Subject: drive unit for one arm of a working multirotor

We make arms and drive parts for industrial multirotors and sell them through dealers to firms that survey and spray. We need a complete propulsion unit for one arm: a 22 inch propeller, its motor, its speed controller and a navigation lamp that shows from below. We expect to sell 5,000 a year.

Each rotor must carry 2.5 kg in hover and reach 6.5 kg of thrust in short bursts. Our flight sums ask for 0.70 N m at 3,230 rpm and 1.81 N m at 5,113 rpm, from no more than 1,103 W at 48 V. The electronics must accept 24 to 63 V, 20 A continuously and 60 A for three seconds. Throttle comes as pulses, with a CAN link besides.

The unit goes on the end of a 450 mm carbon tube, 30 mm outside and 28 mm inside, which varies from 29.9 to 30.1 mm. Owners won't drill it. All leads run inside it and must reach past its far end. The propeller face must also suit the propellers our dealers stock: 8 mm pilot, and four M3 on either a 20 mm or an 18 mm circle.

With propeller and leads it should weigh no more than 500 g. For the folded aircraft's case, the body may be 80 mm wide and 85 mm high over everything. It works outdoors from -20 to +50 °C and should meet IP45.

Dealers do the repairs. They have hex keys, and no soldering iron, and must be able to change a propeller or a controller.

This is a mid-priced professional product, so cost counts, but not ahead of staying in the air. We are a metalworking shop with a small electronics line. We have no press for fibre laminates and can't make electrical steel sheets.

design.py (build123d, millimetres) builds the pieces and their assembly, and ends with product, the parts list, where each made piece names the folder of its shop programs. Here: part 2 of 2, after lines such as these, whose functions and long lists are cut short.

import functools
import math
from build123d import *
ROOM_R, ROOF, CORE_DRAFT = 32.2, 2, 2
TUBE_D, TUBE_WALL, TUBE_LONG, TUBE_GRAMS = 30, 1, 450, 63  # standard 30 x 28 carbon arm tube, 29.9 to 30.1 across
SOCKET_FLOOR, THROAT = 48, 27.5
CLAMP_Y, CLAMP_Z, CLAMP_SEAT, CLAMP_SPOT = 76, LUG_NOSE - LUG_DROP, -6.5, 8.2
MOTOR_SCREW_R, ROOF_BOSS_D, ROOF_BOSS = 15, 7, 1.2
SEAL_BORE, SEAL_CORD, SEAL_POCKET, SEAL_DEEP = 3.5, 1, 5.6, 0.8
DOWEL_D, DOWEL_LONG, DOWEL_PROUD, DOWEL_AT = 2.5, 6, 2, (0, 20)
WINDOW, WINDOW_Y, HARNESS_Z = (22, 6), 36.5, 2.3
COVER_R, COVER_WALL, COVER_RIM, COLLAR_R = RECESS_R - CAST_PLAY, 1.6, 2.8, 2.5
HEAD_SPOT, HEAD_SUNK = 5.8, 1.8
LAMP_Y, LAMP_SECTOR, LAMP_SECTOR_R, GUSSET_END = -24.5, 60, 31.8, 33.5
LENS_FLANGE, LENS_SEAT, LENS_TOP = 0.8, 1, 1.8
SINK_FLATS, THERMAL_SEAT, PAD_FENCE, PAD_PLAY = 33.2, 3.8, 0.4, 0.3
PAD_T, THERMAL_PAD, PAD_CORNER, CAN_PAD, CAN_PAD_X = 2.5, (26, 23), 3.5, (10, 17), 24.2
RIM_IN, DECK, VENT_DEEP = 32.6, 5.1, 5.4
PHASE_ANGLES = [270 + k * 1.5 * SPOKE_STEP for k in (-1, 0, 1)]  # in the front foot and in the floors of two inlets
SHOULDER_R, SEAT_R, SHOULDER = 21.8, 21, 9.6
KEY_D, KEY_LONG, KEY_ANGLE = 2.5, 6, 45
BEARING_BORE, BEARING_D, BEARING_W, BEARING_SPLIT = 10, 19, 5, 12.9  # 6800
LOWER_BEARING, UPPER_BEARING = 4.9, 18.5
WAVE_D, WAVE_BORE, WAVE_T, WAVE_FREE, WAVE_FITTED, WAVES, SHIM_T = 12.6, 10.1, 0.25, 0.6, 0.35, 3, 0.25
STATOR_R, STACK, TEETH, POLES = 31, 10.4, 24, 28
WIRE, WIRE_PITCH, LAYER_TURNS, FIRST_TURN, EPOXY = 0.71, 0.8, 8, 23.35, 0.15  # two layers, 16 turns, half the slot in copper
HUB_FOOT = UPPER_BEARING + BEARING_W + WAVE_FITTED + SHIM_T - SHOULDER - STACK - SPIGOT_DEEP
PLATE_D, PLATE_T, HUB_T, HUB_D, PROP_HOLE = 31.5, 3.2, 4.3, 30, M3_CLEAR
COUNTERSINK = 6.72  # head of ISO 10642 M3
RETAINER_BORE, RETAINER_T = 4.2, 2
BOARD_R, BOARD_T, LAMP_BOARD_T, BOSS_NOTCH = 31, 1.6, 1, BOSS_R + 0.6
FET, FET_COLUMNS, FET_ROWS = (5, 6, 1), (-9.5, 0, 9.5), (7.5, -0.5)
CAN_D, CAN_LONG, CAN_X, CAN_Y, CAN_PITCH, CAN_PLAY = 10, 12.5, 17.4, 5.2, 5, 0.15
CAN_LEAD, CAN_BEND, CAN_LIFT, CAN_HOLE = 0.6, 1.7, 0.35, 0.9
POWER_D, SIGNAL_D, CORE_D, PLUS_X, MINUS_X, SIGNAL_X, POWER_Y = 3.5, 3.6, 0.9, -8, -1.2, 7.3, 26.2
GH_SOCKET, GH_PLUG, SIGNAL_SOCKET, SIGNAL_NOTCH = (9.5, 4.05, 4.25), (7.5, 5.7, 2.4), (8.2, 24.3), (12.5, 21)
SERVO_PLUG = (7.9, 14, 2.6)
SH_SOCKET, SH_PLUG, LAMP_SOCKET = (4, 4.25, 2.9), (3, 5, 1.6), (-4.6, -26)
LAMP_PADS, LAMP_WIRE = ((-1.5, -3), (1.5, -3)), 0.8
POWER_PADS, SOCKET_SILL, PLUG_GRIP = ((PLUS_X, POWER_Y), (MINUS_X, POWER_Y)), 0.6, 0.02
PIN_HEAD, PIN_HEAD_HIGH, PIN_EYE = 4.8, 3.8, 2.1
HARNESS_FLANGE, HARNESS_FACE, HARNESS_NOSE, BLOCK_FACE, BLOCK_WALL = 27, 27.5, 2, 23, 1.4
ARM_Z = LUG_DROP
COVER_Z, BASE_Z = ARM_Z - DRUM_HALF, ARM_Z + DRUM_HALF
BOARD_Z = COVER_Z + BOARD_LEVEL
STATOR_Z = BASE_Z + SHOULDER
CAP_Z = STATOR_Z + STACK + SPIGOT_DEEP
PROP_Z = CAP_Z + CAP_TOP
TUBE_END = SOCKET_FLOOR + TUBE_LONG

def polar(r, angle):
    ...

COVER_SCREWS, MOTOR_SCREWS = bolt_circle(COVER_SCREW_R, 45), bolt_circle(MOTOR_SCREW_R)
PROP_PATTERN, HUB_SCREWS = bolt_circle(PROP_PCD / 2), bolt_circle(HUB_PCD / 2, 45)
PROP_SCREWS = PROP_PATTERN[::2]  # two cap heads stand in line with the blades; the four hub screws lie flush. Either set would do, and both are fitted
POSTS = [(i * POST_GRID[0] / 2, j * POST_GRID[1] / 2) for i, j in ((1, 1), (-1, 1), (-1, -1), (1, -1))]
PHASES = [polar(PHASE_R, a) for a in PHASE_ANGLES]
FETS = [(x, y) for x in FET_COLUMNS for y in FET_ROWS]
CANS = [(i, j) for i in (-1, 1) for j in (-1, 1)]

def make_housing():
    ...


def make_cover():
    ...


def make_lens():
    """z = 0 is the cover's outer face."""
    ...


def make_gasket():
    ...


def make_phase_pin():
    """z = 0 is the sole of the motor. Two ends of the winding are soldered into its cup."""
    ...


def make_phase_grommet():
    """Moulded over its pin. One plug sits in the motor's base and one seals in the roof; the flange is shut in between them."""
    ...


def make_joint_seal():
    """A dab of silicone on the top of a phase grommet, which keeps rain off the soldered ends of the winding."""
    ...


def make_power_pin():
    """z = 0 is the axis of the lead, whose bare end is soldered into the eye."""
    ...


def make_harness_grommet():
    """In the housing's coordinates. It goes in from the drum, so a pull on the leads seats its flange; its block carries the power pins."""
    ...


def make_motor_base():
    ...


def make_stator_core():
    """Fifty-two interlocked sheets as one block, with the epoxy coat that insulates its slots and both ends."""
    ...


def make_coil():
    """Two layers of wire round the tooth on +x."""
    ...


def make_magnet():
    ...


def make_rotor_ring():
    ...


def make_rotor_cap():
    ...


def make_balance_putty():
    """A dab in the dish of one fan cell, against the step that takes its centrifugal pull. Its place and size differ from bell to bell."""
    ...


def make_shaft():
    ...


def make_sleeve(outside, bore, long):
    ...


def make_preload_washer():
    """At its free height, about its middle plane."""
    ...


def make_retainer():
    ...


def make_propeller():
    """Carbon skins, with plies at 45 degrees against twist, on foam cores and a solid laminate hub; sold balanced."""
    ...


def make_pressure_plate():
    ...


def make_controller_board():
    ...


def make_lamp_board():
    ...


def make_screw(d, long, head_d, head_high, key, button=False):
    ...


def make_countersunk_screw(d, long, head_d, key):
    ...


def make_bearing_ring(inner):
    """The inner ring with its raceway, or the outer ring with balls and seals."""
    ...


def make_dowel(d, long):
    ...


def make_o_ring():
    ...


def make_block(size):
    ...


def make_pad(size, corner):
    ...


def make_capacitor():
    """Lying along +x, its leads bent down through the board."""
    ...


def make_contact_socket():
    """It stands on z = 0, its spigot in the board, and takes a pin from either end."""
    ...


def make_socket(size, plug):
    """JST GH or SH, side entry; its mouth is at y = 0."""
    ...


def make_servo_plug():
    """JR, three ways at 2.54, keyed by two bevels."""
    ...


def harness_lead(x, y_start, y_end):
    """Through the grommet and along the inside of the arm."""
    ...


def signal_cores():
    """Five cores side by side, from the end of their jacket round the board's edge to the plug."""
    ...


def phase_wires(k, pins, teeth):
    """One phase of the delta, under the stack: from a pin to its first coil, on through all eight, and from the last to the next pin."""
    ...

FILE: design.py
def lamp_lead(pad, side):
    """From the lamp board to its plug, in a loop that lets the cover come off far enough to pull the plug."""
    x, y, z = -pad[0], LAMP_Y - pad[1], BOARD_Z - 1.3 - side * LAMP_WIRE / 2
    loop = [((x + 3, y + 0.5), 15), ((9, -18.6), 25), ((13, -19.8), -60), ((11.5, -24), 210)]
    return [["mount", [x, y, COVER_Z + LENS_TOP + LAMP_BOARD_T], [0, 0, 1]], *(["mount", [*at, z], [*polar(1, way), 0]] for at, way in loop),
            ["mount", [LAMP_SOCKET[0] + SH_PLUG[1] / 2, LAMP_SOCKET[1] + side / 2, BOARD_Z - SOCKET_SILL - SH_PLUG[2] / 2], [-1, 0, 0]]]


def copies(name, count):
    return [f"{name}-{k + 1}" for k in range(count)]


if __name__ == "__main__":
    coil, magnet, phase_grommet, phase_pin, power_pin = make_coil(), make_magnet(), make_phase_grommet(), make_phase_pin(), make_power_pin()
    contact, capacitor_pad, joint_seal = make_contact_socket(), make_pad(CAN_PAD, 1), make_joint_seal()
    inner_ring, outer_ring = make_bearing_ring(inner=True), make_bearing_ring(inner=False)
    prop_screw, cover_screw, board_screw = make_screw(3, 12, 5.5, 3, 2.5), make_screw(3, 8, 5.5, 3, 2.5), make_screw(2, 5, 3.8, 2, 1.5)
    motor_screw, o_ring = make_screw(3, 8, 5.7, 1.65, 2, button=True), make_o_ring()
    hub_screw = make_countersunk_screw(3, 12, COUNTERSINK, 2)
    transistor, capacitor, servo_plug = make_block(FET), make_capacitor(), make_servo_plug()
    bearings = [BASE_Z + LOWER_BEARING, BASE_Z + UPPER_BEARING]
    under_roof, board_top, along_arm = BASE_Z - ROOF, BOARD_Z + BOARD_T, (-90, 0, 0)
    plug_y = TUBE_END + 20
    plugs = [(SIGNAL_X, plug_y, ARM_Z + HARNESS_Z + side * SERVO_PLUG[2]) for side in (-1, 1)]

    assembly = Compound(children=[
        Location((0, 0, ARM_Z)) * make_housing(),  # Housing-1
        Location((0, SOCKET_FLOOR, ARM_Z), along_arm) * make_sleeve(TUBE_D, TUBE_D - 2 * TUBE_WALL, TUBE_LONG),  # Arm tube-1
        Location((CLAMP_SEAT, CLAMP_Y, ARM_Z + CLAMP_Z), (0, -90, 0)) * make_screw(4, 16, 7.6, 2.2, 2.5, button=True),  # Clamp screw-1
        Location((0, 0, ARM_Z)) * make_harness_grommet(),  # Harness grommet-1
        *[Location((x, y, ARM_Z + HARNESS_Z)) * power_pin for x, y in POWER_PADS],  # Power pin
        *[Location((x, y, BASE_Z)) * phase_grommet for x, y in PHASES],  # Phase grommet
        *[Location((x, y, BASE_Z)) * phase_pin for x, y in PHASES],  # Phase pin
        *[Location((x, y, BASE_Z + DECK)) * joint_seal for x, y in PHASES],  # Joint seal
        Location((*DOWEL_AT, BASE_Z - DOWEL_PROUD)) * make_dowel(DOWEL_D, DOWEL_LONG),  # Motor dowel-1
        *[Location((x, y, under_roof - ROOF_BOSS), (180, 0, 0)) * motor_screw for x, y in MOTOR_SCREWS],  # Motor screw
        *[Location((x, y, BASE_Z - SEAL_DEEP / 2)) * o_ring for x, y in MOTOR_SCREWS],  # Screw seal
        Location((0, 0, COVER_Z)) * make_cover(),  # Cover-1
        Location((0, 0, COVER_Z + COVER_RIM)) * make_gasket(),  # Gasket-1
        *[Location((x, y, COVER_Z + HEAD_SUNK), (180, 0, 0)) * cover_screw for x, y in COVER_SCREWS],  # Cover screw
        Location((0, LAMP_Y, COVER_Z)) * make_lens(),  # Lens-1
        Location((0, LAMP_Y, COVER_Z + LENS_TOP), (0, 0, 180)) * make_lamp_board(),  # Lamp board-1
        Location((0, 0, COVER_Z + THERMAL_SEAT)) * make_pad(THERMAL_PAD, PAD_CORNER),  # Thermal pad-1
        *[Location((side * CAN_PAD_X, 0, z)) * capacitor_pad for z in (under_roof - PAD_T, COVER_Z + COVER_WALL) for side in (-1, 1)],  # Capacitor pad
        Location((0, 0, BOARD_Z)) * make_controller_board(),  # Controller board-1
        *[Location((x, y, BOARD_Z - FET[2])) * transistor for x, y in FETS],  # MOSFET
        *[Location((i * CAN_X, j * CAN_Y, board_top + CAN_LIFT), (0, 0, 90 - 90 * i)) * capacitor for i, j in CANS],  # Bulk capacitor
        *[Location((x, y, board_top)) * contact for x, y in PHASES],  # Phase socket
        *[Location((x, y, BOARD_Z), (180, 0, 0)) * contact for x, y in POWER_PADS],  # Power socket
        Location((*SIGNAL_SOCKET, BOARD_Z), (180, 0, -90)) * make_socket(GH_SOCKET, GH_PLUG),  # Signal socket-1
        Location((*SIGNAL_SOCKET, BOARD_Z - SOCKET_SILL), (180, 0, -90)) * make_block(GH_PLUG),  # Signal plug-1
        Location((*LAMP_SOCKET, BOARD_Z), (180, 0, -90)) * make_socket(SH_SOCKET, SH_PLUG),  # Lamp socket-1
        Location((*LAMP_SOCKET, BOARD_Z - SOCKET_SILL), (180, 0, -90)) * make_block(SH_PLUG),  # Lamp plug-1
        *[Location(place) * servo_plug for place in plugs],  # Servo plug
        *[Location((x, y, BOARD_Z), (180, 0, 0)) * board_screw for x, y in POSTS],  # Board screw
        Location((0, 0, BASE_Z)) * make_motor_base(),  # Motor base-1
        *[Location((0, 0, z)) * outer_ring for z in bearings],  # Bearing outer ring
        *[Location((0, 0, z)) * inner_ring for z in bearings],  # Bearing inner ring
        Location((0, 0, bearings[1] + BEARING_W + WAVE_FITTED / 2)) * make_preload_washer(),  # Preload washer-1
        Location((0, 0, bearings[1] + BEARING_W + WAVE_FITTED)) * make_sleeve(WAVE_D, WAVE_BORE, SHIM_T),  # Shim-1
        Location((0, 0, STATOR_Z)) * make_stator_core(),  # Stator core-1
        *[Location((0, 0, STATOR_Z), (0, 0, k * 360 / TEETH)) * coil for k in range(TEETH)],  # Coil
        Location((*polar(SEAT_R, KEY_ANGLE), STATOR_Z + STACK - KEY_LONG)) * make_dowel(KEY_D, KEY_LONG),  # Stator key-1
        Location((0, 0, CAP_Z)) * make_rotor_cap(),  # Rotor cap-1
        Location((0, 0, CAP_Z)) * make_rotor_ring(),  # Rotor ring-1
        *[Location((0, 0, STATOR_Z), (0, 0, k * 360 / POLES)) * magnet for k in range(POLES)],  # Magnet
        Location((0, 0, CAP_Z)) * make_balance_putty(),  # Balance putty-1
        Location((0, 0, CAP_Z + HUB_FOOT)) * make_shaft(),  # Shaft-1
        Location((0, 0, bearings[0] - RETAINER_T)) * make_retainer(),  # Retainer-1
        Location((0, 0, bearings[0] - RETAINER_T), (180, 0, 0)) * make_screw(4, 8, 7.6, 2.2, 2.5, button=True),  # Retainer screw-1
        Location((0, 0, PROP_Z)) * make_propeller(),  # Propeller-1
        Location((0, 0, PROP_Z + HUB_T)) * make_pressure_plate(),  # Pressure plate-1
        *[Location((x, y, PROP_Z + HUB_T + PLATE_T)) * prop_screw for x, y in PROP_SCREWS],  # Propeller screw
        *[Location((x, y, PROP_Z + HUB_T + PLATE_T)) * hub_screw for x, y in HUB_SCREWS],  # Hub screw
    ])

    coils, magnets, fets, cans = copies("Coil", TEETH), copies("Magnet", POLES), copies("MOSFET", len(FETS)), copies("Bulk capacitor", len(CANS))
    phase_pins, phase_grommets, phase_sockets = (copies(f"Phase {name}", len(PHASES)) for name in ("pin", "grommet", "socket"))
    power_pins, power_sockets, can_pads = copies("Power pin", 2), copies("Power socket", 2), copies("Capacitor pad", 4)
    joint_seals = copies("Joint seal", len(PHASES))
    above, below, from_arm = [0, 0, 1], [0, 0, -1], [0, 1, 0]
    u, v, w = PHASE_ANGLES
    delta = [((u, v), (13, 18 - TEETH)), ((v, w), (20, 21 - TEETH)), ((w, u), (22, 17 + TEETH))]  # each phase's pins, and the teeth where it starts and ends
    satin, gloss, anodised = "#252527 paint", "#19191b paint", "#19191b anodised"

    bearing = "stainless ball bearing 6800-2RS C3, 10 x 19 x 5"
    gap_filler = {"material": "silicone", "finish": "#7f9cc0 plastic"}
    contact_socket = {"bought": "louvred contact socket for a 3 mm pin, 60 A, gold plated, solder-in", "material": "brass", "finish": "gold", "grams": 0.4}

    # Screws, their count and the piece that they go into. M4: 1.5 N m; M3: 0.7 N m, in the cover 0.4; M2: 0.15 N m
    screwed = [("Propeller screw", 2, "Rotor cap-1"), ("Hub screw", 4, "Rotor cap-1"), ("Retainer screw", 1, "Shaft-1"), ("Motor screw", 4, "Motor base-1"),
               ("Board screw", 4, "Housing-1"), ("Cover screw", 4, "Housing-1"), ("Clamp screw", 1, "Housing-1")]

    def put(names, way=above, travel=30):
        return {"put": [names] if isinstance(names, str) else names, "from": way, "travel": travel}

    product = {
        "name": "H6M multirotor propulsion unit",
        "yearly": 5000,
        "pieces": {
            "Housing": {"folder": "housing", "material": "aluminium A380", "finish": satin},
            "Cover": {"folder": "cover", "material": "aluminium A380", "finish": satin},
            "Motor base": {"folder": "motor_base", "material": "aluminium 7075-T6", "finish": anodised},
            "Rotor cap": {"folder": "rotor_cap", "material": "aluminium 6061-T6", "finish": anodised},
            "Rotor ring": {"folder": "rotor_ring", "material": "mild steel S235", "finish": gloss},
            "Shaft": {"folder": "shaft", "material": "stainless steel 420", "finish": "stainless steel"},
            "Retainer": {"folder": "retainer", "material": "stainless steel 420", "finish": "stainless steel"},
            "Phase pin": {"folder": "phase_pin", "material": "brass C360", "finish": "gold"},
            "Power pin": {"folder": "power_pin", "material": "brass C360", "finish": "gold"},
            # The core is a catalogue sheet stacked to order, and the propeller a catalogue size; the shop has neither silicon steel nor a carbon press
            "Stator core": {"bought": "stator core 62 x 10.4, 24 slots, 52 sheets of 0.2 mm silicon steel 20JNEH1200, interlocked, epoxy coated 0.15 mm, 500 V",
                            "material": "silicon steel", "finish": "#2f6b4f paint", "grams": 71},
            "Coil": {"bought": "enamelled copper wire 0.71 mm, class 200, 16 turns", "material": "copper", "finish": "copper", "grams": 2.04},
            "Propeller": {"bought": "carbon fibre propeller 22 x 7.8 CCW, one piece, 5,500 rpm, balanced to G6.3",
                          "material": "carbon fibre", "finish": "#29292b plastic", "grams": 30},
            "Pressure plate": {"folder": "pressure_plate", "material": "aluminium 6061-T6", "finish": anodised},
            "Lens": {"folder": "lens", "material": "PC", "finish": "#f0e8d8 plastic"},
            "Gasket": {"folder": "gasket", "material": "silicone", "finish": "black rubber"},
            "Phase grommet": {"folder": "phase_grommet", "material": "silicone", "finish": "black rubber"},
            "Harness grommet": {"folder": "harness_grommet", "material": "silicone", "finish": "black rubber"},
            "Controller board": {"folder": "controller_board", "material": "FR4", "finish": "green plastic"},
            "Lamp board": {"folder": "lamp_board", "material": "FR4", "finish": "white plastic"},
            "Magnet": {"bought": "neodymium arc magnet N45SH, 5.6 x 1.5 x 10.4, nickel plated", "material": "neodymium", "finish": "nickel", "grams": 0.68},
            "Balance putty": {"bought": "two-part epoxy balancing putty", "material": "epoxy", "finish": "#3a62b0 plastic", "grams": 0.07},
            "Joint seal": {"bought": "neutral-cure silicone sealant, 200 C", "material": "silicone", "finish": "black rubber", "grams": 0.02},
            "Bearing outer ring": {"bought": bearing, "material": "stainless steel", "finish": "stainless steel", "grams": 3.6},
            "Bearing inner ring": {"bought": bearing, "material": "stainless steel", "finish": "stainless steel", "grams": 1.9},
            "Preload washer": {"bought": "wave washer 10.1 x 12.6 x 0.25, three waves, 0.6 free, stainless 17-7PH", "material": "stainless spring steel 301",
                               "finish": "stainless steel", "grams": 0.09, "flexible": True},
            "Shim": {"bought": "stainless shim ring 10.1 x 12.6 x 0.25", "material": "stainless steel", "finish": "stainless steel", "grams": 0.09},
            "Propeller screw": {"bought": "ISO4762 M3x12", "finish": "stainless steel"},
            "Hub screw": {"bought": "ISO10642 M3x12", "finish": "blackened steel"},
            "Cover screw": {"bought": "ISO4762 M3x8", "finish": "stainless steel"},
            "Board screw": {"bought": "ISO4762 M2x5", "finish": "stainless steel"},
            "Motor screw": {"bought": "ISO7380 M3x8", "finish": "stainless steel"},
            "Retainer screw": {"bought": "ISO7380 M4x8", "finish": "stainless steel"},
            "Clamp screw": {"bought": "ISO7380 M4x16", "finish": "stainless steel"},
            "Motor dowel": {"bought": "ISO2338 2.5x6"},
            "Stator key": {"bought": "ISO2338 2.5x6"},
            "MOSFET": {"bought": "MOSFET BSC040N10NS5, 100 V 100 A, TDSON-8", "finish": "black plastic", "grams": 0.1},
            "Bulk capacitor": {"bought": "hybrid polymer capacitor 82 uF 80 V, 3 A ripple, 125 C, 10 x 12.5", "finish": "#20304f plastic", "grams": 1.5},
            "Thermal pad": {"bought": "thermal gap pad 26 x 23 x 2.5, 6 W/m K, Shore 00 35, insulating", **gap_filler, "grams": 4.5},
            "Capacitor pad": {"bought": "thermal gap pad 10 x 17 x 2.5, 6 W/m K, Shore 00 35, insulating, adhesive on one face", **gap_filler, "grams": 1.3},
            "Phase socket": contact_socket,
            "Power socket": contact_socket,
            "Signal socket": {"bought": "socket JST SM05B-GHS-TB, 5 ways", "finish": "white plastic", "grams": 0.2},
            "Signal plug": {"bought": "plug JST GHR-05V-S, 5 ways", "finish": "white plastic", "grams": 0.1},
            "Lamp socket": {"bought": "socket JST SM02B-SRSS-TB, 2 ways", "finish": "white plastic", "grams": 0.1},
            "Lamp plug": {"bought": "plug JST SHR-02V-S, 2 ways", "finish": "white plastic", "grams": 0.03},
            "Servo plug": {"bought": "JR servo plug, 3 ways", "finish": "black plastic", "grams": 0.4},
            "Screw seal": {"bought": "ORING 3.5x1", "material": "rubber EPDM"},
            "Arm tube": {"bought": "carbon fibre tube 30 x 28", "material": "carbon fibre", "finish": "#303032 plastic", "grams": TUBE_GRAMS, "prop": True},
        },
        "bodies": {
            "mount": ["Housing-1"],
            "rotor": ["Rotor cap-1", "Rotor ring-1", *magnets, "Shaft-1", *copies("Bearing inner ring", 2), "Preload washer-1", "Shim-1", "Retainer-1",
                      "Retainer screw-1", "Balance putty-1", "Propeller-1", "Pressure plate-1", *copies("Propeller screw", 2), *copies("Hub screw", 4)],
        },
        "joins": [
            ["Housing-1", "Arm tube-1", "clamp"],
            ["Motor dowel-1", "Motor base-1", "press"],
            *[[grommet, "Housing-1", "press"] for grommet in ("Harness grommet-1", *phase_grommets)],
            *[[grommet, "Motor base-1", "press"] for grommet in phase_grommets],
            *[[grommet, pin, "overmould"] for grommet, pin in zip(phase_grommets, phase_pins)],
            *[[seal, grommet, "glue"] for seal, grommet in zip(joint_seals, phase_grommets)],
            *[[pin, "Harness grommet-1", "glue"] for pin in power_pins],  # neutral silicone, which also fills the slots and bonds the three leads
            *[[pin, socket, "press"] for pin, socket in zip(phase_pins + power_pins, phase_sockets + power_sockets)],
            ["Lens-1", "Cover-1", "glue"],  # neutral silicone, all round
            ["Lamp board-1", "Lens-1", "glue"],
            *[[pad, wall, "glue"] for pad, wall in zip(can_pads, ("Housing-1", "Housing-1", "Cover-1", "Cover-1"))],  # by their adhesive faces
            *[[part, "Controller board-1", "solder"] for part in (*fets, *cans, *phase_sockets, *power_sockets, "Signal socket-1", "Lamp socket-1")],
            # The plugs are keyed, and held by a latch (GH) or detents (SH) that are not drawn
            ["Signal plug-1", "Signal socket-1", "press"],
            ["Lamp plug-1", "Lamp socket-1", "press"],
            *[[ring, "Motor base-1", how] for ring in copies("Bearing outer ring", 2) for how in ("press", "glue")],  # retaining compound holds them when hot
            ["Stator core-1", "Motor base-1", "glue"],
            ["Stator key-1", "Motor base-1", "glue"],
            *[[one, "Stator core-1", "tie"] for one in coils],  # wound on the coated teeth and varnished
            ["Shaft-1", "Rotor cap-1", "press"],
            ["Shaft-1", "Rotor cap-1", "glue"],  # retaining compound
            ["Balance putty-1", "Rotor cap-1", "glue"],
            ["Rotor ring-1", "Rotor cap-1", "press"],
            ["Rotor ring-1", "Rotor cap-1", "glue"],  # retaining compound
            # Medium thread locker, which a key undoes
            *[[one, tapped, "glue"] for name, count, tapped in screwed for one in copies(name, count)],
            *[[one, "Rotor ring-1", "glue"] for one in magnets],
        ],
        "joints": [{"name": "rotor", "type": "hinge", "on": "mount", "moves": "rotor", "at": [0, 0, STATOR_Z + STACK / 2], "axis": [0, 0, 1]}],
        # Direct drive, 125 rpm/V or 0.076 N m/A: 0.70 N m at 3,230 rpm rated, 1.81 N m at 5,113 rpm.
        "drives": [{"joint": "rotor", "by": ["Stator core-1", "Magnet-1"], "rated": 0.7, "peak": 1.81, "speed": 5113 * 6, "brake": False}],
        "tools": [{"on": "Propeller-1", "at": [0, 0, PROP_Z + HUB_T], "payload_kg": 2.5}],

        # Rails: VBAT, 48 V (24 to 63) from the aircraft's battery, 20 A and 60 A for 3 s, on two 14 AWG leads and the power pins to J1.
        #   Four capacitors, good for 12 A, take the bridge's ripple of 10 A at full throttle; D4 clamps surges.
        #   +12V, 0.3 A from the step-down converter U5, for the gate drivers and the lamp. +3V3, 0.1 A from U6, for the logic.
        # Motor: bridge Q1 to Q6 with drivers U2 to U4 and a four-terminal shunt in each leg. The sockets of J3 take the three phase pins,
        #   which are the corners of the delta and carry 21 A at full throttle on 7 mm2 of brass.
        #   The coils lie A a b B C c a A B b c C, twice. No encoder or brake: U1 finds the rotor's angle from the currents.
        # Lamp: switched by Q7, two wires from the plug in J4. Pulse throttle and CAN: the five-core lead from J2 to two servo plugs.
        #   J2, J4 and TP1 face the cover. With them free and its four screws out, the board pulls off its pins and bares the motor screws.
        # It stops on zero throttle or when the battery is cut. There is no fuse: U1 cuts the bridge on overcurrent, stall or heat.
        # U1's firmware, loaded at TP1, is not part of this design; it must hold the rotor to 5,240 rpm
        "cables": [
            # The leads are 630 and 730 long, and drawn to the end of the arm
            {"d": POWER_D, "finish": "red rubber", "through": harness_lead(PLUS_X, POWER_Y + PIN_HEAD / 2, plug_y)},
            {"d": POWER_D, "finish": "black rubber", "through": harness_lead(MINUS_X, POWER_Y + PIN_HEAD / 2, plug_y)},
            {"d": SIGNAL_D, "finish": "black rubber", "through": harness_lead(SIGNAL_X, HARNESS_FACE, TUBE_END)},
            {"d": CORE_D, "finish": "white rubber", "through": signal_cores()},
            *[{"d": SIGNAL_D / 2, "finish": colour, "through": [["mount", [SIGNAL_X, TUBE_END, ARM_Z + HARNESS_Z], from_arm], ["mount", place, from_arm]]}
              for place, colour in zip(plugs, ("white rubber", "green rubber"))],
            *[{"d": WIRE, "finish": "copper", "through": wire} for k, phase in enumerate(delta) for wire in phase_wires(k, *phase)],
            *[{"d": LAMP_WIRE, "finish": colour, "through": lamp_lead(pad, side)} for pad, side, colour in zip(LAMP_PADS, (1, -1), ("red rubber", "black rubber"))],
        ],
        "order": [
            {"group": "stator", "steps": [{"put": ["Stator core-1"]}, *[{"put": coils[k::2], "in_place": "wound"} for k in (0, 1)]]},  # then tested at 500 V
            {"group": "bell", "steps": [
                {"put": ["Rotor cap-1"]},
                put("Shaft-1"),  # pressed into the cap while that is at 120 C
                put("Rotor ring-1", below),
                put(magnets, below),
                put("Balance putty-1", below),  # spun on its journal and balanced to G2.5 at 5,113 rpm: 0.35 g mm at most
                put("Shim-1", below),  # a film of grease keeps shim and washer on the shaft
                put("Preload washer-1", below)]},
            *[{"group": f"terminal {k}", "steps": [{"put": [pin]}, {"put": [grommet], "in_place": "poured"}]}
              for k, (pin, grommet) in enumerate(zip(phase_pins, phase_grommets), 1)],
            {"group": "motor", "steps": [
                {"put": ["Motor base-1"]},
                put("Motor dowel-1", below),
                put(["Bearing outer ring-1", "Bearing inner ring-1"], below),
                put(["Bearing outer ring-2", "Bearing inner ring-2"]),
                put("@stator"),
                put("Stator key-1"),
                *[put(f"@terminal {k}", below) for k in (1, 2, 3)],  # the winding's ends hang out through the seats, and are soldered on first
                {"put": joint_seals, "in_place": "poured"},  # with a needle, through the inlet beside each pin
                put("@bell", travel=40),  # it slides in, and lifts off again for cleaning
                put("Retainer-1", below),
                put("Retainer screw-1", below)]},
            # On the bench, the leads' inner ends go through the grommet and get their pins and plug
            {"group": "harness", "steps": [{"put": ["Harness grommet-1"]}, put(power_pins, [0, -1, 0], 10)]},
            {"group": "controller", "steps": [
                {"put": ["Controller board-1"]},
                put([*fets, *power_sockets, "Signal socket-1", "Lamp socket-1"], below),
                put([*cans, *phase_sockets])]},
            {"group": "lid", "steps": [
                {"put": ["Cover-1"]},
                put("Lens-1"),
                put("Lamp board-1"),
                put(["Thermal pad-1", "Gasket-1", *can_pads[2:]])]},
            {"put": ["Housing-1"]},
            {"put": ["@harness"], "path": [[0, -10, 0], [0, 0, -40]]},  # its outer ends go ahead through the window, with the servo plugs on
            put(copies("Servo plug", 2), from_arm),
            put(copies("Screw seal", 4)),
            put("@motor", travel=40),
            put(copies("Motor screw", 4), below, 40),
            put(can_pads[:2], below),
            put("@controller", below, 40),
            put(copies("Board screw", 4), below),
            put(["Signal plug-1", "Lamp plug-1"], [1, 0, 0], 4),
            put("@lid", below, 40),
            put(copies("Cover screw", 4), below),
            put("Arm tube-1", from_arm, 45),
            put("Clamp screw-1", [-1, 0, 0]),
            put("Propeller-1"),
            put("Pressure plate-1"),
            put([*copies("Hub screw", 4), *copies("Propeller screw", 2)]),
        ],
        "show": [{"light": True, "seconds": 0.5}, {"move": {"rotor": 360}, "seconds": 2}, {"move": {"rotor": 2520}, "seconds": 3.5, "steady": True}],
        "carries": [{"on": ["Pressure plate-1"], "newtons": 64, "way": above}],  # peak thrust, 6.5 kg
        "stands": False,
        "mounted": ["Arm tube-1", *copies("Servo plug", 2)],  # the aircraft holds its arm, and its flight controller the plugs
        "part_of": "multirotor aircraft",
        "spec": {
            "grams": 460 + TUBE_GRAMS,  # the unit with about 45 g of leads, and the length of the aircraft's arm that holds it
            "size": [558.8, None, 75], "volts": 48, "watts": 1103, "ip": 45,
            "mates": [["Rotor cap-1", "PCD 20"], ["Rotor cap-1", "PCD 18"]],
            "loads": [{"joint": "rotor", "newton_metres": 1.81}],
        },
    }
